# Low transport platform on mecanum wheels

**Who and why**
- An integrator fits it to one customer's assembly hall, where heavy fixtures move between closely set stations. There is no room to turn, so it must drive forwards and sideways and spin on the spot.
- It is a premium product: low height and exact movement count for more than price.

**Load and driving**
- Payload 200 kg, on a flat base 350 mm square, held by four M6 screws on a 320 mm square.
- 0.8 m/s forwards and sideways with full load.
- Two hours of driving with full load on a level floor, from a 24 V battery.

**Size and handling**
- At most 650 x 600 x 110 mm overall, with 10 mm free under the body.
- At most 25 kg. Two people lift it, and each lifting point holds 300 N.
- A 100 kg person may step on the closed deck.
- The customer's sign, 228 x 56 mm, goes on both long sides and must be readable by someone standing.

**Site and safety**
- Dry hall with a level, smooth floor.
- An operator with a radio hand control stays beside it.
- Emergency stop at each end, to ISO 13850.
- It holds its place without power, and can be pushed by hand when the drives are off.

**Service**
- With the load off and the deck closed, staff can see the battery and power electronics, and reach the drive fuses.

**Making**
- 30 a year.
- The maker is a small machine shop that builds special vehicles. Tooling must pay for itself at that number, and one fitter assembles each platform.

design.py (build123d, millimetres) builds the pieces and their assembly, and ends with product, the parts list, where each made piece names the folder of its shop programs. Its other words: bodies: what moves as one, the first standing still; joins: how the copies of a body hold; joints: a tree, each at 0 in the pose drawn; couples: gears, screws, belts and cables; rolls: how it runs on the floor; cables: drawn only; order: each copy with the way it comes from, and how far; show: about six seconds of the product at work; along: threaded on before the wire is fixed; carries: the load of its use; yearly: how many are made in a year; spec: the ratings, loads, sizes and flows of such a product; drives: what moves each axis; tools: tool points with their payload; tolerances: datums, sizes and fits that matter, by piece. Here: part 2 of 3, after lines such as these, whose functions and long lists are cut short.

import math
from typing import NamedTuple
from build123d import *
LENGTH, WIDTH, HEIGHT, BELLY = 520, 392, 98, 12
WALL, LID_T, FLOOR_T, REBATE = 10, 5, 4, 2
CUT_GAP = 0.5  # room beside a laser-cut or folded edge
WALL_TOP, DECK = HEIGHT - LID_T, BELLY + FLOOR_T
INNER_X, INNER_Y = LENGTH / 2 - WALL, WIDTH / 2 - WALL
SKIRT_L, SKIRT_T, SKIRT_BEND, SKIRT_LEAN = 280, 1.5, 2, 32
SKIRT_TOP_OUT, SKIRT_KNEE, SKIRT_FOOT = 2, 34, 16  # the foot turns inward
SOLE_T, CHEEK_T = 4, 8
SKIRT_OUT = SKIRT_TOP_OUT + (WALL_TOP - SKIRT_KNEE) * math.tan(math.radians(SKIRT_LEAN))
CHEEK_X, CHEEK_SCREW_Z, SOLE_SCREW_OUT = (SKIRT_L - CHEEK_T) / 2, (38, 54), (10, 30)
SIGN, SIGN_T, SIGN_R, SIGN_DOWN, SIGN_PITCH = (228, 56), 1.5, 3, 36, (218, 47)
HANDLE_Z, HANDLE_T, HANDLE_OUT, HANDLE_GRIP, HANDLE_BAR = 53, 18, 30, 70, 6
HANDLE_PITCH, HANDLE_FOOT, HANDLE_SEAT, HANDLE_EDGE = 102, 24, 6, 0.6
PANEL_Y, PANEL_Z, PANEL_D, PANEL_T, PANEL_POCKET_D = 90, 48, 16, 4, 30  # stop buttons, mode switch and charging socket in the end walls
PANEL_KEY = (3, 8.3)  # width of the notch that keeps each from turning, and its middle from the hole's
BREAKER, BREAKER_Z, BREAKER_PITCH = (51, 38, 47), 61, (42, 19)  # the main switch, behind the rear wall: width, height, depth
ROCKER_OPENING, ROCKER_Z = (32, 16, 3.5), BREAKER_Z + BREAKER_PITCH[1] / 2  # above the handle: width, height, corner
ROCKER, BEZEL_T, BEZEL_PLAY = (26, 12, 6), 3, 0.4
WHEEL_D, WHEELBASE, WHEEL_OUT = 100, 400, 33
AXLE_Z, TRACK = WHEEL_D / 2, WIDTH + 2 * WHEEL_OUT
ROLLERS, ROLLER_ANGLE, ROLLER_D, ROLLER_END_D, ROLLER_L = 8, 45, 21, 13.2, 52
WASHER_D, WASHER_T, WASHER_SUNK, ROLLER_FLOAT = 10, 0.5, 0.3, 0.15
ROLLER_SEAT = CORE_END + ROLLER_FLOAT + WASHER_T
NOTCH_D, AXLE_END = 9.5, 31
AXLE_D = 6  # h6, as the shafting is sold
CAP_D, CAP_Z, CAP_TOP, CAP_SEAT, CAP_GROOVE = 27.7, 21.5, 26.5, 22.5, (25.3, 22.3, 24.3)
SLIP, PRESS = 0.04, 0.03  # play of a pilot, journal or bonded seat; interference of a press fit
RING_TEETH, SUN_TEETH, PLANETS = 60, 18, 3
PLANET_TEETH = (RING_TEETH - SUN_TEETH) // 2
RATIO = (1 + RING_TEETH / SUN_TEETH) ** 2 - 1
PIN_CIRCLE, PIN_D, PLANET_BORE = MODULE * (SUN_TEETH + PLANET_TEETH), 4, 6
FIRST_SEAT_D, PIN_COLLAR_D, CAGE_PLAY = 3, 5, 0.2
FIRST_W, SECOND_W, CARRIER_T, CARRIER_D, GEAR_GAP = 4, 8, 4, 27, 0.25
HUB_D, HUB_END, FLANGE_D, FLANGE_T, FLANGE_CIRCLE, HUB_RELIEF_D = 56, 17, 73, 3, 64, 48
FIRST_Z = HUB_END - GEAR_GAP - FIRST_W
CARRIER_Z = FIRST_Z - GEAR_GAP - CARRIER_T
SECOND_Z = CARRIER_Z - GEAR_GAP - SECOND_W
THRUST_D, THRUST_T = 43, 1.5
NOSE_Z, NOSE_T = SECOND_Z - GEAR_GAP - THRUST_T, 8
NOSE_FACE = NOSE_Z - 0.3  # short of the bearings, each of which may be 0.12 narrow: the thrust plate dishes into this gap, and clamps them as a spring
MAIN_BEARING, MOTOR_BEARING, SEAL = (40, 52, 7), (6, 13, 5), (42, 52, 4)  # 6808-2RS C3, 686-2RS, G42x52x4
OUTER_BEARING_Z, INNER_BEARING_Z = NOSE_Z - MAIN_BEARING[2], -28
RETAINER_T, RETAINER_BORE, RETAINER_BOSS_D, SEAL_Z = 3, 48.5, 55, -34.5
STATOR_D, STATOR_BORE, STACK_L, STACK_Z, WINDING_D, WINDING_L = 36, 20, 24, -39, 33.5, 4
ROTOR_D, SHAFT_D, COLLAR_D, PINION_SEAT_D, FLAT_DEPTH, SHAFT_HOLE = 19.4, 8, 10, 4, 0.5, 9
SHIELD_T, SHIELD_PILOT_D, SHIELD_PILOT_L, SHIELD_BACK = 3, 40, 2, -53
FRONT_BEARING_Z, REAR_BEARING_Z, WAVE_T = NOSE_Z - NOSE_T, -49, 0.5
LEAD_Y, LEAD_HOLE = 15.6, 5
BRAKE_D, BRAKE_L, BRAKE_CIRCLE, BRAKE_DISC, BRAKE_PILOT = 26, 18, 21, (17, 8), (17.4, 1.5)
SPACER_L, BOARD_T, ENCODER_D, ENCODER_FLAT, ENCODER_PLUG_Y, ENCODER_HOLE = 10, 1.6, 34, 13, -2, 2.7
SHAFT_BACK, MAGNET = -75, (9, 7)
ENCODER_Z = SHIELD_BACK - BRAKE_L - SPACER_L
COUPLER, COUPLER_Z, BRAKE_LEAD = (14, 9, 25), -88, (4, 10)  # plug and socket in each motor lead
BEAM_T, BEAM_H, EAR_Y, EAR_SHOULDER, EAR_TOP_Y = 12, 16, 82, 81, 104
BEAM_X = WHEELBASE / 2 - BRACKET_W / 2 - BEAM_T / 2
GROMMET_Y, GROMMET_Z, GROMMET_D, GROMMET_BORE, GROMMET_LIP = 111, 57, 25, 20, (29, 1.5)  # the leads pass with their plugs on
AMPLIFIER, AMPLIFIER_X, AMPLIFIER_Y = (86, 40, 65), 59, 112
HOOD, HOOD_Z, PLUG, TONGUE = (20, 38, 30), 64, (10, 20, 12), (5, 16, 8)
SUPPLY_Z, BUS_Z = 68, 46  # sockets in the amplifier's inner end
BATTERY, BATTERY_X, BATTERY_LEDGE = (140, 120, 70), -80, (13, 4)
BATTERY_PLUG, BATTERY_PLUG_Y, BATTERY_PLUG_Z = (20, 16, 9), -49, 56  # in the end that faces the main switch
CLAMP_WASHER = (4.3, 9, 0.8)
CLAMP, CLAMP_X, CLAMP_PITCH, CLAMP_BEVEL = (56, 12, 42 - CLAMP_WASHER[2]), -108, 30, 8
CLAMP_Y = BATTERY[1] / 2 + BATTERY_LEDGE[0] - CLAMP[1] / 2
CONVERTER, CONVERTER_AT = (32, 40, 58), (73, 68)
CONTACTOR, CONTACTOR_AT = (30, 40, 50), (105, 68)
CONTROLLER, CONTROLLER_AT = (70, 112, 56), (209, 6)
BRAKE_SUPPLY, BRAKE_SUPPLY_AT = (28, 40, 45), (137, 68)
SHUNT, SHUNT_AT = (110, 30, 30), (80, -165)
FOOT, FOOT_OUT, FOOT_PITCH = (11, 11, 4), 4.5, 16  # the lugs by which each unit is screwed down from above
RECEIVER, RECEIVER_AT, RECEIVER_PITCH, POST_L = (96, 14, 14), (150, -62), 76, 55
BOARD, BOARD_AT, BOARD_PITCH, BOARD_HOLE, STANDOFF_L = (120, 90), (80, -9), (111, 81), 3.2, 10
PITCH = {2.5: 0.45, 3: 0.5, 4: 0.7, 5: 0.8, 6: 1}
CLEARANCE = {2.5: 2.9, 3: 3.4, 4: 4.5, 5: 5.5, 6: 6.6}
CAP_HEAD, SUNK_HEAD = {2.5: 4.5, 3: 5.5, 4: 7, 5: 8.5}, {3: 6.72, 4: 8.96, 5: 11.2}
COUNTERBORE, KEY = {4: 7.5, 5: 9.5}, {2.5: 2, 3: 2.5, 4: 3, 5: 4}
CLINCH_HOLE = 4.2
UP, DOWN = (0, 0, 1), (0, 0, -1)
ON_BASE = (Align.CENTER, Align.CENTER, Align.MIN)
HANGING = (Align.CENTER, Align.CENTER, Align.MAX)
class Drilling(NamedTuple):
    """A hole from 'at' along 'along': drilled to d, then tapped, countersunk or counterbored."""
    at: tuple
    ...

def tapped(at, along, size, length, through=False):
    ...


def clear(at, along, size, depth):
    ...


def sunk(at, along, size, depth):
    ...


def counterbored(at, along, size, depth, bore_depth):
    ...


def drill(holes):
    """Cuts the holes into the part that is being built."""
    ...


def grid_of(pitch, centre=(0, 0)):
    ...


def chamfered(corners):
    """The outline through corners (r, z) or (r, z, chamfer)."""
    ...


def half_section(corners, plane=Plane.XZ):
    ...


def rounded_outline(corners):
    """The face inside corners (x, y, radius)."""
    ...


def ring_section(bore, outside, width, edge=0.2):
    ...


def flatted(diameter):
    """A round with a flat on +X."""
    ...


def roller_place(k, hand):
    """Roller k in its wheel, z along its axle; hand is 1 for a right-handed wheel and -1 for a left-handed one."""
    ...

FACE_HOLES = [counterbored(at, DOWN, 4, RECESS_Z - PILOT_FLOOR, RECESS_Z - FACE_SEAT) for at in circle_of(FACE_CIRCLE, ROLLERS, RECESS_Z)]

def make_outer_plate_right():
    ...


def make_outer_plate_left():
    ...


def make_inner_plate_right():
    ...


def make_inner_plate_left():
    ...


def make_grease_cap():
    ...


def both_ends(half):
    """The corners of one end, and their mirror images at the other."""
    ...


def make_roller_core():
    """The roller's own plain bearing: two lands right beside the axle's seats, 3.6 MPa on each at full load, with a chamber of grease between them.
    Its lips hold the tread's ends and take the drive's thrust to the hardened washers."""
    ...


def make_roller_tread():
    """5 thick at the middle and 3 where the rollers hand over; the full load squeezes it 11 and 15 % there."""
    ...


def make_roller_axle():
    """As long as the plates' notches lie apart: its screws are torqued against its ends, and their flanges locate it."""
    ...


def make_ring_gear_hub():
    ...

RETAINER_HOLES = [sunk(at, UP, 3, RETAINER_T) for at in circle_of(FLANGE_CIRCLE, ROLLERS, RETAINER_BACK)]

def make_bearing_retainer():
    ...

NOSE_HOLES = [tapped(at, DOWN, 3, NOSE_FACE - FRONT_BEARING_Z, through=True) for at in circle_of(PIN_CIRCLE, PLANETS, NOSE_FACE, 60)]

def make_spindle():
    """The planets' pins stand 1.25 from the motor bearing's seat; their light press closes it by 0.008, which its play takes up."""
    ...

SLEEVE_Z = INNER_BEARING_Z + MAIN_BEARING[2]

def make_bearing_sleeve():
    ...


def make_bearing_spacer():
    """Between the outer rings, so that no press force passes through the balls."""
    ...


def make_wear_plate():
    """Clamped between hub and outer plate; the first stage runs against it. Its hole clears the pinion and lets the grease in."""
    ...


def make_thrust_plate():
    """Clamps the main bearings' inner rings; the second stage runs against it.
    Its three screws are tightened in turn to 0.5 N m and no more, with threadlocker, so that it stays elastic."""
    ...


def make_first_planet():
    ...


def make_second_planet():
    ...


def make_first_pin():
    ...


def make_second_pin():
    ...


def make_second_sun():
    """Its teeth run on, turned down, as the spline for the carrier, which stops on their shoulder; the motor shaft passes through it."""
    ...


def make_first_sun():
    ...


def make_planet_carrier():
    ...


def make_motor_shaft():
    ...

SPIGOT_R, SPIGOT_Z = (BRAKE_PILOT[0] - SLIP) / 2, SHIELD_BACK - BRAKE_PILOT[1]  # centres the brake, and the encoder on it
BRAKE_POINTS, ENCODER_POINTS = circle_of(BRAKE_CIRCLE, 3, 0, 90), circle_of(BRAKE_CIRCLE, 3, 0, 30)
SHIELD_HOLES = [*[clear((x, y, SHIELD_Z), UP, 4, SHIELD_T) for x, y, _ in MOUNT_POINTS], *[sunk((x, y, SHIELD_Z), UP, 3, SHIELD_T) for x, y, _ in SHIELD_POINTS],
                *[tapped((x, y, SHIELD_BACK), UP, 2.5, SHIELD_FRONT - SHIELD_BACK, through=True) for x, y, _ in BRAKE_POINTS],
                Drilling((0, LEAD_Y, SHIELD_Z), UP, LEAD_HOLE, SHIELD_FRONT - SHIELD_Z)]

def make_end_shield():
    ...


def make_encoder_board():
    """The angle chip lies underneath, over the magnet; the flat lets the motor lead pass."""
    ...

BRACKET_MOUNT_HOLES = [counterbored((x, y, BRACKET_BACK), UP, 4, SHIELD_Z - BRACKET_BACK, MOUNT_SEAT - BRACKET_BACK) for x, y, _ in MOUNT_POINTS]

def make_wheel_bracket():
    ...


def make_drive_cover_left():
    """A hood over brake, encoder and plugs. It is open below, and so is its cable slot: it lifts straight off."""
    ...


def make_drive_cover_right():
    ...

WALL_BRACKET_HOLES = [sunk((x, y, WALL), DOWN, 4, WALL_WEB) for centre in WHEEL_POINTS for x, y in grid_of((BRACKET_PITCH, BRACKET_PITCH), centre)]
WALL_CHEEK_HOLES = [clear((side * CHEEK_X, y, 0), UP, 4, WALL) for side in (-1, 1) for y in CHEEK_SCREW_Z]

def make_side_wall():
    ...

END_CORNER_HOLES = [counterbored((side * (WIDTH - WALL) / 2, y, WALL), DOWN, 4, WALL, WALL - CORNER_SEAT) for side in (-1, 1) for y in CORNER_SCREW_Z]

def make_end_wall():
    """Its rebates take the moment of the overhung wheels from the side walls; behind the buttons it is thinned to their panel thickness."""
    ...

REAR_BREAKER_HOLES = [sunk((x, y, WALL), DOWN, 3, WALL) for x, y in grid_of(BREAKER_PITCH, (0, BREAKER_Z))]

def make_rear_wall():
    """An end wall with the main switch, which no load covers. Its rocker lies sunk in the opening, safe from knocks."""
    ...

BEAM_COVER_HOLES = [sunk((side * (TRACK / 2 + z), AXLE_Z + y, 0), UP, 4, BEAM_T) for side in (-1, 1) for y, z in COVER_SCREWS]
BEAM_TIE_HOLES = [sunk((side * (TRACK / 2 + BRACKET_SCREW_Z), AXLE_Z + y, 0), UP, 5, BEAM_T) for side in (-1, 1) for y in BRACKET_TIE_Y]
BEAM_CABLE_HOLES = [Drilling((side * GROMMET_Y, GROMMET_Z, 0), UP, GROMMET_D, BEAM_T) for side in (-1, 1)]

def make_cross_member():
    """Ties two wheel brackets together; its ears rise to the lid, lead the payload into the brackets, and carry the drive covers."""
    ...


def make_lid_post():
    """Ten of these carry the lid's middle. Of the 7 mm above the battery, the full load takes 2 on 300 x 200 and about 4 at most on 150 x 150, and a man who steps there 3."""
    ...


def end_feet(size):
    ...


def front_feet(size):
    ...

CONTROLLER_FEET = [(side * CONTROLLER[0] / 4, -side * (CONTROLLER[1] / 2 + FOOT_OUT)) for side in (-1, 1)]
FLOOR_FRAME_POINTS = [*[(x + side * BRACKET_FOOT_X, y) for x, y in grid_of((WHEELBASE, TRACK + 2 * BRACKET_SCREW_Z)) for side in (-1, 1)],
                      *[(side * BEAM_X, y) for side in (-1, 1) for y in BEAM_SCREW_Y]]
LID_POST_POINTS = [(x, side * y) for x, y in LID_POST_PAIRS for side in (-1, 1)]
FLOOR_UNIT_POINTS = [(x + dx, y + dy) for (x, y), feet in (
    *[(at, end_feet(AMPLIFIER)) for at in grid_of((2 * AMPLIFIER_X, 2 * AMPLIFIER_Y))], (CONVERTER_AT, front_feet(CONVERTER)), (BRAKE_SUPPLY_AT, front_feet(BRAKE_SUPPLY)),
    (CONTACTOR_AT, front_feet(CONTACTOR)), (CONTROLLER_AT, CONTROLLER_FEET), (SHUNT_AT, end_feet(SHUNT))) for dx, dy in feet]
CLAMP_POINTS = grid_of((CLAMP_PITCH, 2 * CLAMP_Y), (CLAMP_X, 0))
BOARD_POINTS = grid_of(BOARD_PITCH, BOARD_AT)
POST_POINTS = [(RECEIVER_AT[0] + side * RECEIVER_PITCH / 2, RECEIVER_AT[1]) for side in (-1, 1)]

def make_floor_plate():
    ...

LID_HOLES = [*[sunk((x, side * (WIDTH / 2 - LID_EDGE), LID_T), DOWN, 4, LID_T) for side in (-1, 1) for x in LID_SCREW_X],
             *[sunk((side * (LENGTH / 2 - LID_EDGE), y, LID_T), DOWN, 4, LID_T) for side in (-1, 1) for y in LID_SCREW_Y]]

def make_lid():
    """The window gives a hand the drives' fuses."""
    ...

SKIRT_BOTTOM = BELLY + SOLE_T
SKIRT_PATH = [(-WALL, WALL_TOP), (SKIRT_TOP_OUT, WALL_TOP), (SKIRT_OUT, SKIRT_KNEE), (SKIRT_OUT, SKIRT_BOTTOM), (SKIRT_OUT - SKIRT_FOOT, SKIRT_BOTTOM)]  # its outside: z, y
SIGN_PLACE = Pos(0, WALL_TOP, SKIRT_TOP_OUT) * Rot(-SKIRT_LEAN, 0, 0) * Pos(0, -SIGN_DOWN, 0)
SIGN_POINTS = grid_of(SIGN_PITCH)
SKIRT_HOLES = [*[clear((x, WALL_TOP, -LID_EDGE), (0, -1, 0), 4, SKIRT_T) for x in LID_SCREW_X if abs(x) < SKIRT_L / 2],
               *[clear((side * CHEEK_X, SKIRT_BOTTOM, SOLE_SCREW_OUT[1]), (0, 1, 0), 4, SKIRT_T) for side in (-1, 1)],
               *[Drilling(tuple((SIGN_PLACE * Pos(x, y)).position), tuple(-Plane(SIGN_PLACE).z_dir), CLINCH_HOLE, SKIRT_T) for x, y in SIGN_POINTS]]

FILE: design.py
def skirt_inside(gap):
    """The skirt's corners, moved inward by gap."""
    lean = math.radians(SKIRT_LEAN)
    return [(-WALL, WALL_TOP - gap), (SKIRT_TOP_OUT - gap * math.tan((math.pi / 2 - lean) / 2), WALL_TOP - gap),
            (SKIRT_OUT - gap, SKIRT_KNEE - gap * math.tan(lean / 2)), (SKIRT_OUT - gap, SKIRT_BOTTOM + gap), (SKIRT_OUT - SKIRT_FOOT, SKIRT_BOTTOM + gap)]


def make_skirt():
    bent = lambda path, radius: [(*corner, radius * (0 < k < len(path) - 1)) for k, corner in enumerate(path)]
    section = rounded_outline(bent(SKIRT_PATH, SKIRT_BEND + SKIRT_T) + bent(skirt_inside(SKIRT_T), SKIRT_BEND)[::-1])
    with BuildPart() as skirt:
        extrude(Plane.ZY * section, SKIRT_L / 2, both=True)
        drill(SKIRT_HOLES)
    return skirt.part


def cheek_outline():
    """Fills the skirt's end, with a step for its foot: x outward from the wall, y the height."""
    _, top, knee, bottom, foot = skirt_inside(SKIRT_T + CUT_GAP)
    step, foot_top = foot[0] - CUT_GAP, SKIRT_BOTTOM + SKIRT_T
    return [(0, SKIRT_BOTTOM, 0), (step, SKIRT_BOTTOM, 0), (step, foot_top, 0), (bottom[0], foot_top, SKIRT_BEND + 0.5), (*knee, SKIRT_BEND),
            (top[0] + math.tan(math.radians(SKIRT_LEAN)), top[1] - 1, 0), (0, top[1] - 1, 0)]


CHEEK_HOLES = [*[tapped((0, y, CHEEK_T / 2), (1, 0, 0), 4, 11.5) for y in CHEEK_SCREW_Z],
               tapped((SOLE_SCREW_OUT[0], SKIRT_BOTTOM, CHEEK_T / 2), (0, 1, 0), 4, 9.5),
               tapped((SOLE_SCREW_OUT[1], SKIRT_BOTTOM + SKIRT_T, CHEEK_T / 2), (0, 1, 0), 4, 8)]


def make_skirt_cheek():
    with BuildPart() as cheek:
        extrude(rounded_outline(cheek_outline()), CHEEK_T, dir=UP)
        drill(CHEEK_HOLES)
    return cheek.part


SOLE_L, SOLE_W = SKIRT_L + 2, round(SKIRT_OUT)
SOLE_HOLES = [sunk((side * CHEEK_X, y, SOLE_T), DOWN, 4, SOLE_T) for side in (-1, 1) for y in SOLE_SCREW_OUT]


def make_skirt_sole():
    """Closes the skirt from below and takes its knocks: y outward from the wall, z downward."""
    with BuildPart() as sole:
        with BuildSketch():
            RectangleRounded(SOLE_L, SOLE_W, 1.5, align=(Align.CENTER, Align.MIN))
        extrude(amount=SOLE_T)
        drill(SOLE_HOLES)
    return sole.part


SIGN_HOLES = [clear((x, y, SIGN_T), DOWN, 3, SIGN_T) for x, y in SIGN_POINTS]


def make_sign_plate():
    with BuildPart() as sign:
        with BuildSketch():
            RectangleRounded(*SIGN, SIGN_R)
        extrude(amount=SIGN_T)
        drill(SIGN_HOLES)
    return sign.part


HANDLE_END = HANDLE_GRIP / 2 + HANDLE_OUT
HANDLE_HALF = [(HANDLE_GRIP / 2 - 4, HANDLE_OUT - HANDLE_BAR, 6), (HANDLE_END - HANDLE_FOOT, 8, 6), (HANDLE_END - HANDLE_FOOT, 0, 0),
               (HANDLE_END - 2, 0, 0), (HANDLE_END - 2, 2, 0), (HANDLE_GRIP / 2, HANDLE_OUT, 5)]
HANDLE = HANDLE_HALF + [(-x, y, radius) for x, y, radius in reversed(HANDLE_HALF)]
HANDLE_HOLES = [counterbored((side * HANDLE_PITCH / 2, HANDLE_OUT, 0), (0, -1, 0), 5, HANDLE_OUT, HANDLE_OUT - HANDLE_SEAT) for side in (-1, 1)]


def make_handle():
    with BuildPart() as handle:
        extrude(rounded_outline(HANDLE), HANDLE_T / 2, both=True)
        chamfer(handle.edges().group_by(Axis.Z)[0] + handle.edges().group_by(Axis.Z)[-1], HANDLE_EDGE)
        drill(HANDLE_HOLES)
    return handle.part


CLAMP_OUTLINE = [(x, y, 0) for x, y in chamfered([(-CLAMP[0] / 2, 0), (CLAMP[0] / 2, 0), (CLAMP[0] / 2, CLAMP[2], CLAMP_BEVEL), (-CLAMP[0] / 2, CLAMP[2], CLAMP_BEVEL)])]
CLAMP_HOLES = [clear((side * CLAMP_PITCH / 2, CLAMP[2], CLAMP[1] / 2), (0, -1, 0), 4, CLAMP[2]) for side in (-1, 1)]


def make_battery_clamp():
    """Bears on the battery's ledge, and brings its screws up to where a hand reaches them."""
    with BuildPart() as clamp:
        extrude(rounded_outline(CLAMP_OUTLINE), CLAMP[1], dir=UP)
        drill(CLAMP_HOLES)
    return clamp.part


def make_power_board():
    with BuildPart() as board:
        with BuildSketch():
            Rectangle(*BOARD)
            with GridLocations(*BOARD_PITCH, 2, 2):
                Circle(BOARD_HOLE / 2, mode=Mode.SUBTRACT)
        extrude(amount=BOARD_T)
    return board.part


# ================================================================ bought parts
def cut_key_socket(top, across_flats, depth):
    with BuildSketch(Plane.XY.offset(top)) as socket:
        RegularPolygon(across_flats / 2, 6, major_radius=False)
    extrude(socket.sketch, -depth, mode=Mode.SUBTRACT)


def make_screw(name):
    """ISO 4762, ISO 10642, ISO 7380 or, with a flange, ISO 7380-2, from its name."""
    kind, size = name.split(" M")
    d, length = map(float, size.split("x"))
    shank = [(0, -length), (d / 2, -length, 0.12 * d)]
    if kind == "ISO4762":
        head, socket = [(d / 2, 0), (CAP_HEAD[d] / 2, 0), (CAP_HEAD[d] / 2, d, 0.1 * d), (0, d)], (d, KEY[d], 0.55 * d)
    elif kind == "ISO10642":
        head, socket = [(d / 2, (d - SUNK_HEAD[d]) / 2), (SUNK_HEAD[d] / 2, 0), (0, 0)], (0, 0.625 * d, 0.4 * d)
    elif kind == "ISO7380-2":
        head, socket = [(d / 2, 0), (1.15 * d, 0), (1.15 * d, 0.2 * d), (0.85 * d, 0.23 * d), (0.7 * d, 0.42 * d), (0.42 * d, 0.55 * d), (0, 0.55 * d)], (0.55 * d, 0.66 * d, 0.35 * d)
    else:
        head, socket = [(d / 2, 0), (0.95 * d, 0), (0.95 * d, 0.1 * d), (0.75 * d, 0.38 * d), (0.42 * d, 0.55 * d), (0, 0.55 * d)], (0.55 * d, 0.66 * d, 0.35 * d)
    with BuildPart() as screw:
        revolve(half_section(shank + head), Axis.Z)
        cut_key_socket(*socket)
    return screw.part


def make_ring(bore, outside, width, edge=0.1):
    with BuildPart() as ring:
        revolve(half_section(ring_section(bore, outside, width, edge)), Axis.Z)
    return ring.part


def make_cage(planet_width):
    """Needles in their cage, which run on the pin and in the planet's bore."""
    return make_ring(PIN_D + PRESS, PLANET_BORE, planet_width - CAGE_PLAY, 0.2)


def make_bearing_ring(bearing, outer):
    bore, outside, width = bearing
    parting = bore + (outside - bore) * 0.32
    return make_ring(parting + 0.4, outside, width, 0.3) if outer else make_ring(bore, parting, width, 0.15)


def make_nut(across_flats, height, thread):
    with BuildPart() as nut:
        with BuildSketch():
            RegularPolygon(across_flats / 2, 6, major_radius=False)
            Circle(thread / 2, mode=Mode.SUBTRACT)
        extrude(amount=height)
    return nut.part


def make_clinch_nut():
    with BuildPart() as nut:
        revolve(half_section([(1.5, -0.9), (CLINCH_HOLE / 2, -0.9), (CLINCH_HOLE / 2, 0), (3.15, 0), (3.15, 1.5), (1.5, 1.5)]), Axis.Z)
    return nut.part


def make_cap_ring():
    with BuildPart() as ring:
        Torus((25 + 1.5) / 2, 1.5 / 2)
    return ring.part


def make_lip_seal():
    """Its rubber stands 0.1 over the seat and under the shaft."""
    bore, outside, width = SEAL[0] / 2 - 0.1, SEAL[1] / 2 + 0.1, SEAL[2]
    with BuildPart() as seal:
        revolve(half_section([(bore + 1.2, 0), (outside, 0, 0.2), (outside, width), (outside - 1.2, width), (outside - 1.2, 1), (bore + 2, 1),
                              (bore + 1, 3.2), (bore, 3), (bore, 2.6)]), Axis.Z)
    return seal.part


def make_stator():
    with BuildPart() as stator:
        Cylinder(STATOR_D / 2, STACK_L, align=ON_BASE)
        Cylinder(STATOR_BORE / 2, STACK_L, align=ON_BASE, mode=Mode.SUBTRACT)
        for z in (-WINDING_L, STACK_L):
            revolve(half_section([(r, z + h, 0.8) for r, h, _ in ring_section(STATOR_BORE + 2, WINDING_D, WINDING_L)]), Axis.Z)
    return stator.part


BRAKE_TAPS = [Drilling((x, y, -BRAKE_L), UP, 2.5, 6) for x, y, _ in ENCODER_POINTS]


def make_brake_body():
    with BuildPart() as brake:
        Cylinder(BRAKE_D / 2, BRAKE_L, align=HANGING)
        Cylinder(BRAKE_PILOT[0] / 2, BRAKE_PILOT[1] + BRAKE_DISC[1] + 0.4, align=HANGING, mode=Mode.SUBTRACT)
        Cylinder(MOTOR_BEARING[0] / 2 + 0.5, BRAKE_L, align=HANGING, mode=Mode.SUBTRACT)
        drill([clear(at, DOWN, 2.5, BRAKE_L) for at in BRAKE_POINTS] + BRAKE_TAPS)
    return brake.part


def make_brake_disc():
    with BuildPart() as disc:
        Cylinder(BRAKE_DISC[0] / 2, BRAKE_DISC[1], align=HANGING)
        extrude(flatted(MOTOR_BEARING[0]), BRAKE_DISC[1], dir=DOWN, mode=Mode.SUBTRACT)
    return disc.part


def make_encoder_magnet():
    with BuildPart() as magnet:
        Cylinder(MAGNET[0] / 2, MAGNET[1])
        extrude(flatted(MOTOR_BEARING[0]), MAGNET[1], dir=UP, mode=Mode.SUBTRACT)
    return magnet.part


def make_standoff(length, thread=3):
    with BuildPart() as standoff:
        with BuildSketch():
            RegularPolygon(CAP_HEAD[thread] / 2, 6, major_radius=False)
        extrude(amount=length)
        Cylinder(thread / 2, FLOOR_T, align=HANGING)
        drill([Drilling((0, 0, length), DOWN, thread, 2.5 * thread)])
    return standoff.part


def make_grommet():
    lip, lip_t = GROMMET_LIP[0] / 2, GROMMET_LIP[1]
    with BuildPart() as grommet:
        revolve(half_section(both_ends([(GROMMET_D / 2, BEAM_T / 2), (lip, BEAM_T / 2), (lip, BEAM_T / 2 + lip_t, 0.7), (GROMMET_BORE / 2, BEAM_T / 2 + lip_t, 0.7)])), Axis.Z)
    return grommet.part


def add_feet(points):
    with Locations(*points):
        Box(*FOOT, align=ON_BASE)
    drill([clear((x, y, 0), UP, 4, FOOT[2]) for x, y in points])


def make_amplifier():
    """+X is the end with the motor and encoder socket; supply and bus sockets are in the other."""
    length, width, height = AMPLIFIER
    with BuildPart() as amplifier:
        Box(*AMPLIFIER, align=ON_BASE)
        chamfer(amplifier.edges().filter_by(Axis.X).group_by(Axis.Z)[-1], 4)
        fillet(amplifier.edges().filter_by(Axis.Z).group_by(Axis.X)[0], 5)
        with Locations((-length / 2 + 32, 0, height)):  # seam of the end cap
            Box(1, width, 1.6, mode=Mode.SUBTRACT)
        with Locations((length / 2 - 26, 0, height)):  # label recess
            Box(44, 24, 0.8, mode=Mode.SUBTRACT)
        with Locations((-length / 2 + 17, 0, height)):
            Cylinder(6, 0.8, mode=Mode.SUBTRACT)
        with Locations(((length - TONGUE[0]) / 2, 0, HOOD_Z - DECK), *[((TONGUE[0] - length) / 2, 0, z - DECK) for z in (SUPPLY_Z, BUS_Z)]):
            Box(*TONGUE, mode=Mode.SUBTRACT)
        add_feet(end_feet(AMPLIFIER))
    return amplifier.part


def make_plug(size):
    """Its tongue points to -X."""
    with BuildPart() as plug:
        Box(*size, align=(Align.MIN, Align.CENTER, Align.CENTER))
        chamfer(plug.edges().filter_by(Axis.X), size[2] / 10)
        Box(*TONGUE, align=(Align.MAX, Align.CENTER, Align.CENTER))
    return plug.part


def make_coupler():
    """Plug and socket, mated and latched. They pass through the bracket, so that a drive comes out without opening the harness."""
    with BuildPart() as coupler:
        Box(*COUPLER, align=HANGING)
        with Locations((0, COUPLER[1] / 2, -COUPLER[2] / 2)):
            Box(3, 4, 10)
    return coupler.part


def make_battery():
    length, width, height = BATTERY
    with BuildPart() as battery:
        Box(*BATTERY, align=ON_BASE)
        fillet(battery.edges().filter_by(Axis.Z) + battery.edges().group_by(Axis.Z)[-1], 4)
        with Locations((CLAMP_X - BATTERY_X, 0)):
            Box(CLAMP[0], width + 2 * BATTERY_LEDGE[0], BATTERY_LEDGE[1], align=ON_BASE)
        with Locations((15, 12, height)):  # label recess
            Box(82, 64, 0.8, mode=Mode.SUBTRACT)
        with Locations((0, 0, height)), GridLocations(length - 18, width - 18, 2, 2):  # sunk heads of the case's screws
            Cylinder(3.5, 3, align=HANGING, mode=Mode.SUBTRACT)
            with Locations((0, 0, -1)):
                Cylinder(2.75, 2, align=HANGING)
        with Locations((-length / 2, BATTERY_PLUG_Y, BATTERY_PLUG_Z - DECK)):
            Box(*BATTERY_PLUG)
        drill([clear((x - BATTERY_X, y, 0), UP, 4, BATTERY_LEDGE[1]) for x, y in CLAMP_POINTS])
    return battery.part


def make_unit(size, corner, feet, slots=0, trimmer=False):
    """A cased unit on two lugs."""
    with BuildPart() as unit:
        with BuildSketch():
            RectangleRounded(*size[:2], corner)
        extrude(amount=size[2])
        if slots:
            with Locations((0, 0, size[2])), GridLocations(0, 6, 1, slots):
                Box(size[0] - 14, 2, 2, mode=Mode.SUBTRACT)
        if trimmer:
            drill([Drilling((size[0] / 4, -size[1] / 2, size[2] - 4), (0, 1, 0), 4, 3)])
        add_feet(feet)
    return unit.part


BREAKER_TAPS = [Drilling((x, y, 0), DOWN, 3, 8) for x, y in grid_of(BREAKER_PITCH)]


def make_breaker():
    """Two poles, one above the other; z = 0 is the wall's inside. The bezel on the upper pole centres it in the wall's opening."""
    with BuildPart() as breaker:
        Box(*BREAKER, align=HANGING)
        fillet(breaker.edges().filter_by(Axis.Z), 1.5)
        with BuildSketch():
            with Locations((0, ROCKER_Z - BREAKER_Z)):
                RectangleRounded(ROCKER_OPENING[0] - BEZEL_PLAY, ROCKER_OPENING[1] - BEZEL_PLAY, ROCKER_OPENING[2])
        extrude(amount=BEZEL_T)
        drill(BREAKER_TAPS)
    return breaker.part


def make_rocker():
    length, width, height = ROCKER
    with BuildPart() as rocker:
        with BuildSketch(Plane.XZ):
            Polygon((-length / 2, 0), (length / 2, 0), (length / 2, height), (0, height / 2), (-length / 2, height / 2), align=None)
        extrude(amount=width / 2, both=True)
    return rocker.part


def make_receiver():
    with BuildPart() as receiver:
        Box(*RECEIVER, align=ON_BASE)
        fillet(receiver.edges().filter_by(Axis.X), 3.5)
        drill([Drilling((side * RECEIVER_PITCH / 2, 0, RECEIVER[2]), DOWN, CLEARANCE[3], RECEIVER[2], bore=6, bore_depth=4) for side in (-1, 1)])
    return receiver.part


PANEL_BODY_L = 27


def make_panel_body(bezel):
    """Body of a 16 mm panel unit, with its lug; z = 0 is the wall's face."""
    with BuildPart() as body:
        revolve(half_section([(0, -PANEL_BODY_L), (6, -PANEL_BODY_L), (6, -16), (PANEL_D / 2, -16, 0.5), (PANEL_D / 2, 0), (10, 0), (10, bezel, 0.8), (0, bezel)]), Axis.Z)
        with Locations((0, PANEL_D / 2)):
            Box(PANEL_KEY[0] - 0.4, 2, PANEL_T - 1, align=HANGING)
    return body.part


def make_mode_knob():
    with BuildPart() as knob:
        Cylinder(7, 2, align=ON_BASE)
        Box(4, 13, 9, align=ON_BASE)
    return knob.part


def make_mushroom():
    with BuildPart() as mushroom:
        revolve(half_section([(0, 0), (6, 0), (6, 5), (14.5, 5, 0.5), (14.5, 10), (11, 12.5), (5, 14), (0, 14)]), Axis.Z)
    return mushroom.part


# ================================================================ places
class Wheel(NamedTuple):
    name: str
    side: Location  # its side of the robot: x along it, y up, z outward
    x: float
    hand: int
    turn: float  # how far it stands turned

    @property
    def hub(self):
        return self.side * Pos(self.x, AXLE_Z, TRACK / 2)

    def at(self, z=0, ratio=0):
        """A place on the axis, for a part that turns ratio times as far as the wheel."""
        return self.hub * Pos(0, 0, z) * Rot(0, 0, self.turn * ratio)

    def rollers(self):
        return [self.at(0, 1) * roller_place(k, self.hand) for k in range(ROLLERS)]

    def pins(self, z, carrier):
        return [self.at(z, carrier) * Rot(0, 0, 360 * k / PLANETS) * Pos(PIN_CIRCLE / 2, 0) for k in range(PLANETS)]

    def planets(self, z, carrier):
        return [pin * Rot(0, 0, (self.turn * (1 - carrier) - 360 * k / PLANETS) * RING_TEETH / PLANET_TEETH) for k, pin in enumerate(self.pins(z, carrier))]


SIDES = [Rot(0, 0, turn) * Location(Plane.XZ) for turn in (0, 180)]
ENDS = [Rot(0, 0, turn) * Location(Plane.YZ) for turn in (0, 180)]
WHEELS = [Wheel("rear right", SIDES[0], -WHEELBASE / 2, 1, 27), Wheel("front left", SIDES[1], -WHEELBASE / 2, 1, 18),
          Wheel("front right", SIDES[0], WHEELBASE / 2, -1, 0), Wheel("rear left", SIDES[1], WHEELBASE / 2, -1, 27)]
CARRIER_RATIO, FLIP = -RING_TEETH / SUN_TEETH, Rot(180, 0, 0)
SIDE_WALLS, SKIRTS = [side * Pos(0, 0, INNER_Y) for side in SIDES], [side * Pos(0, 0, WIDTH / 2) for side in SIDES]
END_WALLS, BEAMS = [end * Pos(0, 0, INNER_X) for end in ENDS], [end * Pos(0, 0, BEAM_X - BEAM_T / 2) for end in ENDS]
CHEEKS = [skirt * Pos(side * CHEEK_X + CHEEK_T / 2, 0, 0) * Location(Plane.ZY) for skirt in SKIRTS for side in (-1, 1)]
SOLES = [skirt * Pos(0, SKIRT_BOTTOM, 0) * Location(Plane.XZ) for skirt in SKIRTS]
SIGNS = [skirt * SIGN_PLACE for skirt in SKIRTS]
HANDLES = [wall * Pos(0, HANDLE_Z, WALL) * Location(Plane.XZ) for wall in END_WALLS]
PANELS = [wall * Pos(x, PANEL_Z, WALL) for wall, x in zip(END_WALLS * 2, (PANEL_Y, -PANEL_Y, -PANEL_Y, PANEL_Y))]  # stop, stop, mode, charge
AMPLIFIERS = [Pos(x, y, DECK) * Rot(0, 0, 0 if x > 0 else 180) for x, y in grid_of((2 * AMPLIFIER_X, 2 * AMPLIFIER_Y))]
CLAMPS = [Pos(CLAMP_X, side * CLAMP_Y + CLAMP[1] / 2, DECK + BATTERY_LEDGE[1]) * Location(Plane.XZ) for side in (-1, 1)]
FLOOR_PLACE, LID_PLACE = Pos(0, 0, BELLY), Pos(0, 0, WALL_TOP)


def seats(places, holes):
    """Where the screws of these holes sit, on each of the places."""
    return [place * Location(Plane(Vector(hole.at) + Vector(hole.along) * hole.bore_depth, z_dir=-Vector(hole.along))) for place in places for hole in holes]


def roller_ends(z):
    return [roller * end * Pos(0, 0, z) for wheel in WHEELS for end in (FLIP, Location()) for roller in wheel.rollers()]


TURNING, STANDING = [wheel.at(0, 1) for wheel in WHEELS], [wheel.hub for wheel in WHEELS]
ROLLER_PLACES = [roller for wheel in WHEELS for roller in wheel.rollers()]
# Screws into metal are set with threadlocker, but for the lid's and the clamps', whose plastics it would craze.
# In the wheel it also seals their holes, and wear plate and outer plate are bedded on the hub with flange sealant, which keeps the grease in.
SCREWS = {  # name: standard, places
    "Face screw": ("ISO4762 M4x12", seats(TURNING, FACE_HOLES)),
    "Axle screw": ("ISO7380-2 M3x5", roller_ends(AXLE_END)),
    "Cap screw": ("ISO4762 M4x5", [wheel.at(CAP_SEAT, 1) for wheel in WHEELS]),
    "Retainer screw": ("ISO10642 M3x12", seats(TURNING, RETAINER_HOLES)),
    "Nose screw": ("ISO4762 M3x8", [hub * Pos(x, y, NOSE_Z + THRUST_T) for hub in STANDING for (x, y, _), *_ in NOSE_HOLES]),
    "Shield screw": ("ISO10642 M3x10", seats(STANDING, [hole for hole in SHIELD_HOLES if hole.sink])),
    "Brake screw": ("ISO4762 M2.5x25", [hub * Pos(x, y, SHIELD_BACK - BRAKE_L) * FLIP for hub in STANDING for x, y, _ in BRAKE_POINTS]),
    "Encoder screw": ("ISO4762 M2.5x6", [hub * Pos(x, y, ENCODER_Z - BOARD_T) * FLIP for hub in STANDING for x, y, _ in ENCODER_POINTS]),
    "Mount screw": ("ISO4762 M4x20", seats(STANDING, BRACKET_MOUNT_HOLES)),
    "Bracket screw": ("ISO10642 M4x12", seats(SIDE_WALLS, WALL_BRACKET_HOLES)),
    "Corner screw": ("ISO4762 M4x16", seats(END_WALLS, END_CORNER_HOLES)),
    "Breaker screw": ("ISO10642 M3x16", seats(END_WALLS[1:], REAR_BREAKER_HOLES)),
    "Cover screw": ("ISO10642 M4x20", seats(BEAMS, BEAM_COVER_HOLES)),
    "Tie screw": ("ISO10642 M5x20", seats(BEAMS, BEAM_TIE_HOLES)),
    "Floor screw": ("ISO10642 M5x12", [Pos(x, y, BELLY) * FLIP for x, y in FLOOR_FRAME_POINTS]),
    "Post screw": ("ISO10642 M5x12", [Pos(x, y, BELLY) * FLIP for x, y in LID_POST_POINTS]),
    "Unit screw": ("ISO4762 M4x8", [Pos(x, y, DECK + FOOT[2]) for x, y in FLOOR_UNIT_POINTS]),
    "Cheek screw": ("ISO4762 M4x20", seats(SIDE_WALLS, WALL_CHEEK_HOLES)),
    "Sole screw": ("ISO10642 M4x12", seats(SOLES, SOLE_HOLES)),
    "Sign screw": ("ISO7380 M3x6", seats(SIGNS, SIGN_HOLES)),
    "Handle screw": ("ISO4762 M5x16", seats(HANDLES, HANDLE_HOLES)),
    "Clamp screw": ("ISO4762 M4x50", [seat * Pos(0, 0, CLAMP_WASHER[2]) for seat in seats(CLAMPS, CLAMP_HOLES)]),
    "Board screw": ("ISO4762 M3x6", [Pos(x, y, DECK + STANDOFF_L + BOARD_T) for x, y in BOARD_POINTS]),
    "Receiver screw": ("ISO4762 M3x16", [Pos(x, y, DECK + POST_L + RECEIVER[2] - 4) for x, y in POST_POINTS]),
    "Lid screw": ("ISO10642 M4x12", seats([LID_PLACE], LID_HOLES)),
}


def copies(piece, places):
    return [place * piece for place in places]


def screws(name):
    return copies(make_screw(SCREWS[name][0]), SCREWS[name][1])


def in_hubs(piece, z=0, ratio=0):
    return [wheel.at(z, ratio) * piece for wheel in WHEELS]


def on_floor(at):
    return Pos(*at, DECK)


if __name__ == "__main__":
    first_planets = [place for wheel in WHEELS for place in wheel.planets(FIRST_Z, CARRIER_RATIO)]
    second_planets = [place for wheel in WHEELS for place in wheel.planets(SECOND_Z, 0)]
    main_bearings, motor_bearings = (INNER_BEARING_Z, OUTER_BEARING_Z), (FRONT_BEARING_Z, REAR_BEARING_Z)
    assembly = Compound(children=[
        FLOOR_PLACE * make_floor_plate(),  # Floor plate-1
        *copies(make_side_wall(), SIDE_WALLS),  # Side wall
        END_WALLS[0] * make_end_wall(),  # End wall-1
        END_WALLS[1] * make_rear_wall(),  # Rear wall-1
        *copies(make_cross_member(), BEAMS),  # Cross member
        *in_hubs(make_wheel_bracket()),  # Wheel bracket
        *copies(make_drive_cover_right(), STANDING[:2]),  # Drive cover right
        *copies(make_drive_cover_left(), STANDING[2:]),  # Drive cover left
        *copies(make_skirt(), SKIRTS),  # Skirt
        *copies(make_skirt_cheek(), CHEEKS),  # Skirt cheek
        *copies(make_skirt_sole(), SOLES),  # Skirt sole
        *copies(make_sign_plate(), SIGNS),  # Sign plate
        *copies(make_clinch_nut(), [sign * Pos(x, y, -SKIRT_T) * FLIP for sign in SIGNS for x, y in SIGN_POINTS]),  # Clinch nut
        *copies(make_handle(), HANDLES),  # Handle
        *copies(make_lid_post(), map(on_floor, LID_POST_POINTS)),  # Lid post
        LID_PLACE * make_lid(),  # Lid-1

        *copies(make_outer_plate_right(), TURNING[:2]),  # Outer plate right
        *copies(make_outer_plate_left(), TURNING[2:]),  # Outer plate left
        *copies(make_inner_plate_right(), TURNING[:2]),  # Inner plate right
        *copies(make_inner_plate_left(), TURNING[2:]),  # Inner plate left
        *copies(make_grease_cap(), TURNING),  # Grease cap
        *in_hubs(make_cap_ring(), sum(CAP_GROOVE[1:]) / 2, 1),  # Cap O-ring
        *copies(make_roller_core(), ROLLER_PLACES),  # Roller core
        *copies(make_roller_tread(), ROLLER_PLACES),  # Roller tread
        *copies(make_roller_axle(), ROLLER_PLACES),  # Roller axle
        *copies(make_ring(AXLE_D + 0.1, WASHER_D, WASHER_T, 0.05), roller_ends(ROLLER_SEAT - WASHER_T)),  # Thrust washer

        *copies(make_ring_gear_hub(), TURNING),  # Ring gear hub
        *copies(make_bearing_retainer(), TURNING),  # Bearing retainer
        *in_hubs(make_lip_seal(), SEAL_Z, 1),  # Lip seal
        *copies(make_bearing_ring(MAIN_BEARING, False), [wheel.at(z) for wheel in WHEELS for z in main_bearings]),  # Main bearing inner ring
        *copies(make_bearing_ring(MAIN_BEARING, True), [wheel.at(z) for wheel in WHEELS for z in main_bearings]),  # Main bearing outer ring
        *in_hubs(make_spindle()),  # Spindle
        *in_hubs(make_bearing_sleeve(), SLEEVE_Z),  # Bearing sleeve
        *in_hubs(make_bearing_spacer(), SLEEVE_Z, 1),  # Bearing spacer
        *in_hubs(make_thrust_plate(), NOSE_Z),  # Thrust plate
        *in_hubs(make_wear_plate(), HUB_END, 1),  # Wear plate
        *copies(make_second_pin(), [place for wheel in WHEELS for place in wheel.pins(NOSE_FACE, 0)]),  # Second pin
        *copies(make_second_planet(), second_planets),  # Second planet
        *copies(make_cage(SECOND_W), [place * Pos(0, 0, CAGE_PLAY / 2) for place in second_planets]),  # Second cage
        *in_hubs(make_second_sun(), SECOND_Z, CARRIER_RATIO),  # Second sun
        *in_hubs(make_planet_carrier(), CARRIER_Z, CARRIER_RATIO),  # Planet carrier
        *copies(make_first_pin(), [place for wheel in WHEELS for place in wheel.pins(CARRIER_Z + CARRIER_T, CARRIER_RATIO)]),  # First pin
        *copies(make_first_planet(), first_planets),  # First planet
        *copies(make_cage(FIRST_W), [place * Pos(0, 0, CAGE_PLAY / 2) for place in first_planets]),  # First cage
        *in_hubs(make_first_sun(), FIRST_Z, -RATIO),  # First sun
        *in_hubs(make_motor_shaft(), 0, -RATIO),  # Motor shaft

        *in_hubs(make_stator(), STACK_Z),  # Stator
        *in_hubs(make_ring(SHAFT_D, ROTOR_D, STACK_L, 0.3), STACK_Z),  # Rotor
        *copies(make_bearing_ring(MOTOR_BEARING, False), [wheel.at(z) for wheel in WHEELS for z in motor_bearings]),  # Motor bearing inner ring
        *copies(make_bearing_ring(MOTOR_BEARING, True), [wheel.at(z) for wheel in WHEELS for z in motor_bearings]),  # Motor bearing outer ring
        *in_hubs(make_ring(10, MOTOR_BEARING[1] - 0.2, WAVE_T), REAR_BEARING_Z - WAVE_T),  # Wave washer
        *in_hubs(make_end_shield()),  # End shield
        *in_hubs(make_brake_body(), SHIELD_BACK),  # Brake body
        *in_hubs(make_brake_disc(), SPIGOT_Z - 0.2, -RATIO),  # Brake disc
        *in_hubs(make_encoder_magnet(), SHAFT_BACK, -RATIO),  # Encoder magnet
        *copies(make_standoff(SPACER_L, 2.5), [hub * Pos(x, y, ENCODER_Z + SPACER_L) * FLIP for hub in STANDING for x, y, _ in ENCODER_POINTS]),  # Encoder spacer
        *copies(make_encoder_board(), [wheel.at(ENCODER_Z) * Rot(0, 180, 0) for wheel in WHEELS]),  # Encoder board

        *copies(make_coupler(), [hub * Pos(0, LEAD_Y, COUPLER_Z) for hub in STANDING]),  # Motor coupler
        *copies(make_grommet(), [seat * Pos(0, 0, -BEAM_T / 2) for seat in seats(BEAMS, BEAM_CABLE_HOLES)]),  # Grommet
        *copies(make_amplifier(), AMPLIFIERS),  # Amplifier
        *copies(make_plug(HOOD), [place * Pos(AMPLIFIER[0] / 2, 0, HOOD_Z - DECK) for place in AMPLIFIERS]),  # Motor plug
        *copies(make_plug(PLUG), [place * Rot(0, 0, 180) * Pos(AMPLIFIER[0] / 2, 0, SUPPLY_Z - DECK) for place in AMPLIFIERS]),  # Supply plug
        *copies(make_plug(PLUG), [place * Rot(0, 0, 180) * Pos(AMPLIFIER[0] / 2, 0, BUS_Z - DECK) for place in AMPLIFIERS]),  # Bus plug
        on_floor((BATTERY_X, 0)) * make_battery(),  # Battery-1
        *copies(make_battery_clamp(), CLAMPS),  # Battery clamp
        *copies(make_ring(*CLAMP_WASHER), seats(CLAMPS, CLAMP_HOLES)),  # Clamp washer
        on_floor(CONVERTER_AT) * make_unit(CONVERTER, 1, front_feet(CONVERTER), trimmer=True),  # Converter-1
        on_floor(BRAKE_SUPPLY_AT) * make_unit(BRAKE_SUPPLY, 1, front_feet(BRAKE_SUPPLY), slots=5),  # Brake supply-1
        on_floor(CONTACTOR_AT) * make_unit(CONTACTOR, 2, front_feet(CONTACTOR)),  # Contactor-1
        on_floor(CONTROLLER_AT) * make_unit(CONTROLLER, 4, CONTROLLER_FEET, slots=14),  # Controller-1
        on_floor(SHUNT_AT) * make_unit(SHUNT, 1, end_feet(SHUNT), slots=4),  # Shunt regulator-1
        *copies(make_standoff(STANDOFF_L), map(on_floor, BOARD_POINTS)),  # Board standoff
        Pos(*BOARD_AT, DECK + STANDOFF_L) * make_power_board(),  # Power board-1
        *copies(make_standoff(POST_L), map(on_floor, POST_POINTS)),  # Receiver post
        Pos(*RECEIVER_AT, DECK + POST_L) * make_receiver(),  # Receiver-1
        END_WALLS[1] * Pos(0, BREAKER_Z) * make_breaker(),  # Main breaker-1
        END_WALLS[1] * Pos(0, ROCKER_Z, BEZEL_T) * make_rocker(),  # Breaker rocker-1
        *copies(make_panel_body(5), PANELS[:2]),  # Stop switch
        *copies(make_mushroom(), [place * Pos(0, 0, 5) for place in PANELS[:2]]),  # Stop button
        PANELS[2] * make_panel_body(3),  # Mode switch-1
        PANELS[2] * Pos(0, 0, 3) * make_mode_knob(),  # Mode knob-1
        PANELS[3] * make_panel_body(6),  # Charging socket-1
        *copies(make_nut(19, 3, PANEL_D), [place * Pos(0, 0, -PANEL_T) * FLIP for place in PANELS]),  # Panel nut

        *screws("Face screw"),  # Face screw
        *screws("Axle screw"),  # Axle screw
        *screws("Cap screw"),  # Cap screw
        *screws("Retainer screw"),  # Retainer screw
        *screws("Nose screw"),  # Nose screw
        *screws("Shield screw"),  # Shield screw
        *screws("Brake screw"),  # Brake screw
        *screws("Encoder screw"),  # Encoder screw
        *screws("Mount screw"),  # Mount screw
        *screws("Bracket screw"),  # Bracket screw
        *screws("Corner screw"),  # Corner screw
        *screws("Breaker screw"),  # Breaker screw
        *screws("Cover screw"),  # Cover screw
        *screws("Tie screw"),  # Tie screw
        *screws("Floor screw"),  # Floor screw
        *screws("Post screw"),  # Post screw
        *screws("Unit screw"),  # Unit screw
        *screws("Cheek screw"),  # Cheek screw
        *screws("Sole screw"),  # Sole screw
        *screws("Sign screw"),  # Sign screw
        *screws("Handle screw"),  # Handle screw
        *screws("Clamp screw"),  # Clamp screw
        *screws("Board screw"),  # Board screw
        *screws("Receiver screw"),  # Receiver screw
        *screws("Lid screw"),  # Lid screw
    ])


# ================================================================ product
def made(name, material, finish):
    return {name: {"folder": name.lower().replace(" ", "_"), "material": material, "finish": finish}}


def bought(name, what, finish, material=None, grams=None, threads=None):
    given = {"bought": what, "finish": finish, "material": material, "grams": grams, "threads": threads}
    return {name: {key: value for key, value in given.items() if value}}


def thread(male, d, start, end, pitch=None):
    return {"male": male, "d": d, "pitch": pitch or PITCH[d], "from": list(start), "to": list(end)}


def standoff_threads(length, d=3):
    return [thread(True, d, (0, 0, 0), (0, 0, -FLOOR_T)), thread(False, d, (0, 0, length), (0, 0, length - 2.5 * d))]


ALUMINIUM, SHEET, GEAR_STEEL, TOUGH_STEEL = "aluminium 6061-T6", "aluminium 5052-H32", "case-hardening steel 16MnCr5", "alloy steel 42CrMo4"
BEARING_STEEL = "bearing steel 100Cr6"
MOTOR = "frameless brushless motor 36 x 24, 24 V 110 W, 0.31 N m at 3400 rpm"
BRAKE = "permanent-magnet holding brake 26 x 18, closed without power, 24 V 5 W, 0.3 N m"
STOP = "emergency stop switch 16 mm, latching, two positive-opening contacts, 24 V 3 A"
MODE = "selector switch 16 mm, three positions: brake release (springs back), run, start (springs back), 24 V 3 A"
MAIN_SWITCH = "main switch and circuit breaker 32 V DC 30 A, 2 poles"
PANEL_THREAD = [thread(True, PANEL_D, (0, 0, 0), (0, 0, -16), 1)]
PIECES = {
    **made("Floor plate", SHEET, "#3a3a3e anodised aluminium"),
    **made("Side wall", ALUMINIUM, "aluminium"), **made("End wall", ALUMINIUM, "aluminium"), **made("Cross member", ALUMINIUM, "aluminium"),
    **made("Wheel bracket", ALUMINIUM, "aluminium"), **made("Drive cover right", ALUMINIUM, "aluminium"), **made("Drive cover left", ALUMINIUM, "aluminium"),
    **made("Skirt", SHEET, "aluminium"), **made("Skirt cheek", ALUMINIUM, "aluminium"), **made("Skirt sole", SHEET, "aluminium"),
    **made("Sign plate", SHEET, "#e9ece6 paint"), **made("Handle", ALUMINIUM, "polished aluminium"), **made("Lid", "PC", "clear"),
    **made("Outer plate right", ALUMINIUM, "aluminium"), **made("Outer plate left", ALUMINIUM, "aluminium"),
    **made("Inner plate right", ALUMINIUM, "aluminium"), **made("Inner plate left", ALUMINIUM, "aluminium"),
    **made("Grease cap", ALUMINIUM, "aluminium"), **made("Roller core", "phosphor bronze", "bronze"),
    **made("Roller tread", "TPU", "#6e6054 plastic"),  # 95 Shore A
    **made("Roller axle", "hardened shaft steel", "steel"), **made("Ring gear hub", TOUGH_STEEL, "blackened steel"), **made("Bearing retainer", ALUMINIUM, "aluminium"),
    **made("Spindle", TOUGH_STEEL, "steel"), **made("Bearing sleeve", "steel C45", "steel"), **made("Thrust plate", "spring steel", "steel"),
    **made("First sun", GEAR_STEEL, "steel"), **made("First planet", GEAR_STEEL, "steel"), **made("Planet carrier", TOUGH_STEEL, "steel"),
    **made("Second sun", GEAR_STEEL, "steel"), **made("Second planet", GEAR_STEEL, "steel"), **made("Motor shaft", TOUGH_STEEL, "steel"),
    **made("First pin", BEARING_STEEL, "steel"), **made("Second pin", BEARING_STEEL, "steel"),
    **made("End shield", ALUMINIUM, "aluminium"), **made("Battery clamp", "acrylic", "clear"),
    **made("Encoder board", "FR4", "green plastic"), **made("Power board", "FR4", "blue plastic"),
    **made("Rear wall", ALUMINIUM, "aluminium"), **made("Bearing spacer", "steel C45", "steel"), **made("Wear plate", "spring steel", "steel"),
    **made("Lid post", ALUMINIUM, "#3a3a3e anodised aluminium"),
    **{name: {"bought": standard, "finish": "stainless steel"} for name, (standard, _) in SCREWS.items()},
    **bought("Axle screw", "flanged button head socket screw ISO 7380-2 M3 x 5", "stainless steel", "stainless steel 304", 0.6, [thread(True, 3, (0, 0, 0), (0, 0, -5))]),
    **bought("Clinch nut", "CLINCH M3", "zinc steel"), **bought("Clamp washer", "ISO7089 M4", "stainless steel"),
    **bought("Cap O-ring", "ORING 25x1.5", "black rubber", "rubber NBR"), **bought("Grommet", "open rubber grommet for a 25 mm hole in 12 mm plate", "black rubber", "rubber EPDM", 4),
    **bought("Thrust washer", "hardened shim washer 6 x 10 x 0.5", "steel", "spring steel", 0.2),
    **bought("First cage", "needle roller cage 4 x 6 x 4", "steel", BEARING_STEEL, 0.3),
    **bought("Second cage", "needle roller cage 4 x 6 x 8", "steel", BEARING_STEEL, 0.6),
    **bought("Main bearing inner ring", "ball bearing 6808-2RS 40 x 52 x 7, clearance C3", "steel", BEARING_STEEL, 12),
    **bought("Main bearing outer ring", "ball bearing 6808-2RS 40 x 52 x 7, clearance C3", "steel", BEARING_STEEL, 21),
    **bought("Motor bearing inner ring", "BEARING 686", "steel"), **bought("Motor bearing outer ring", "BEARING 686", "steel"),
    **bought("Lip seal", "shaft lip seal G42 x 52 x 4", "black rubber", "rubber NBR", 5),
    **bought("Wave washer", "wave washer 10 x 12.8 x 0.15, free height 1, for bearing preload", "blackened steel", "spring steel", 0.1),
    **bought("Stator", MOTOR, "copper", "electrical steel M270-35A", 135), **bought("Rotor", MOTOR, "blackened steel", "steel C45", 42),
    **bought("Brake body", BRAKE, "zinc steel", "steel C45", 48, [thread(False, hole.d, hole.at, (*hole.at[:2], hole.depth - BRAKE_L)) for hole in BRAKE_TAPS]),
    **bought("Brake disc", BRAKE, "blackened steel", "steel C45", 8),
    **bought("Encoder magnet", "diametric encoder magnet in a hub, 6 mm bore", "aluminium", ALUMINIUM, 1.5),
    **bought("Encoder spacer", "hexagon standoff M2.5 x 10, male and female", "brass", "brass C360", 1.3, standoff_threads(SPACER_L, 2.5)),
    **bought("Amplifier", "servo amplifier 24 V, 8 A rated, 16 A peak, CAN, with safe torque off, logic supply, brake output with a supply input of its own, and brake release input", "black plastic", ALUMINIUM, 230),
    **bought("Motor plug", "keyed motor and encoder plug with hood, 5 x 20 A + 8 signals", "#6b665e plastic", "PA6-GF30", 25),
    **bought("Motor coupler", "keyed in-line plug and socket with latch, 3 x 20 A + 2 x 3 A", "black plastic", "PA6 V0", 7),
    **bought("Supply plug", "keyed angle plug, 2 poles, 20 A", "black plastic", "PA6", 5),
    **bought("Bus plug", "keyed angle plug, CAN, logic supply, brake supply, enable and release, in and out", "black plastic", "PA6", 4),
    **bought("Battery", "lithium-ion battery pack 24 V 15 Ah, 50 A peak, with protection board, fuse and thermistor", "black plastic", "ABS V0", 2400),
    **bought("Converter", "DC-DC converter 24 V to 12 V 30 W, metal case", "#9aa08e paint", ALUMINIUM, 120),
    **bought("Brake supply", "buck-boost DC-DC converter 18 to 36 V in, regulated 24 V 30 W out, metal case", "#2c2c30 paint", ALUMINIUM, 90),
    **bought("Main breaker", MAIN_SWITCH, "black plastic", "PA6-GF30 V0", 125, [thread(False, hole.d, hole.at, (*hole.at[:2], -hole.depth)) for hole in BREAKER_TAPS]),
    **bought("Breaker rocker", MAIN_SWITCH, "red plastic", "PA6 V0", 2),
    **bought("Contactor", "DC contactor 80 A, coil 24 V 5 W with suppressor, with mirror contact", "black plastic", "PA6-GF30 V0", 180),
    **bought("Shunt regulator", "shunt regulator with resistor for 24 V drives, clamps at 32 V, 15 A peak", "#2c2c30 paint", ALUMINIUM, 190),
    **bought("Controller", "motion controller 12 V 10 W with CAN and gyroscope", "#2c2c30 paint", ALUMINIUM, 380),
    **bought("Receiver", "radio receiver 2.4 GHz, 5 V 0.5 W, with a relay that opens 1.2 s after the hand control's key is let go or the link is lost", "#f2592b plastic", "ABS", 20),
    **bought("Board standoff", "hexagon standoff M3 x 10, male and female", "brass", "brass C360", 2, standoff_threads(STANDOFF_L)),
    **bought("Receiver post", "hexagon standoff M3 x 55, male and female", "blackened steel", "free-cutting steel 11SMnPb30", 10, standoff_threads(POST_L)),
    **bought("Stop switch", STOP, "yellow plastic", "PA6 V0", 10, PANEL_THREAD), **bought("Stop button", STOP, "red plastic", "PA6 V0", 5),
    **bought("Mode switch", MODE, "stainless steel", "stainless steel 303", 14, PANEL_THREAD), **bought("Mode knob", MODE, "black plastic", "PA6 V0", 2),
    **bought("Charging socket", "charging socket GX16, 3 poles, 7 A", "chrome", "zinc", 14, PANEL_THREAD),
    **bought("Panel nut", "panel nut M16 x 1", "chrome", "brass C360", 3, [thread(False, PANEL_D, (0, 0, 0), (0, 0, 3), 1)]),
}


def names(piece, count, first=0):
    return [f"{piece}-{first + k + 1}" for k in range(count)]


def own(w, piece, count=1):
    """The copies of a piece that belong to wheel w."""
    return names(piece, count, w * count)


def plate(w, which):
    return [f"{which} plate {'right' if WHEELS[w].hand > 0 else 'left'}-{w % 2 + 1}"]


def all_of(screw):
    return names(screw, len(SCREWS[screw][1]))


def way(place, direction=UP):
    """A direction of a place, in the robot's axes."""
    return tuple(round(v, 6) for v in (place * Pos(direction)).position - place.position)


def back(direction):
    return tuple(-v for v in direction)


def put(pieces, direction=None, travel=20):
    return {"put": pieces, "from": direction, "travel": travel} if direction else {"put": pieces}


def group(name, *steps):
    return {"group": name, "steps": list(steps)}


def tighten(screw, chosen=None, beyond=8):
    """Steps that drive these screws, those that point the same way together."""
    standard, places = SCREWS[screw]
    batches = {}
    for name, place in zip(all_of(screw), places):
        if chosen is None or name in chosen:
            batches.setdefault(way(place), []).append(name)
    return [put(batch, direction, float(standard.split("x")[1]) + beyond) for direction, batch in batches.items()]


def hinge(name, on, place, axis=(0, 1, 0)):
    return {"name": name, "type": "hinge", "on": on, "moves": name, "at": tuple(place.position), "axis": axis}


def mesh(follows, drive, ratio, follower, driver):
    return {"follows": follows, "drive": drive, "ratio": ratio, "between": [follower, driver]}


bodies, joints, couples, joins, drive_steps = {"frame": ["Floor plate-1"]}, [], [], [], []
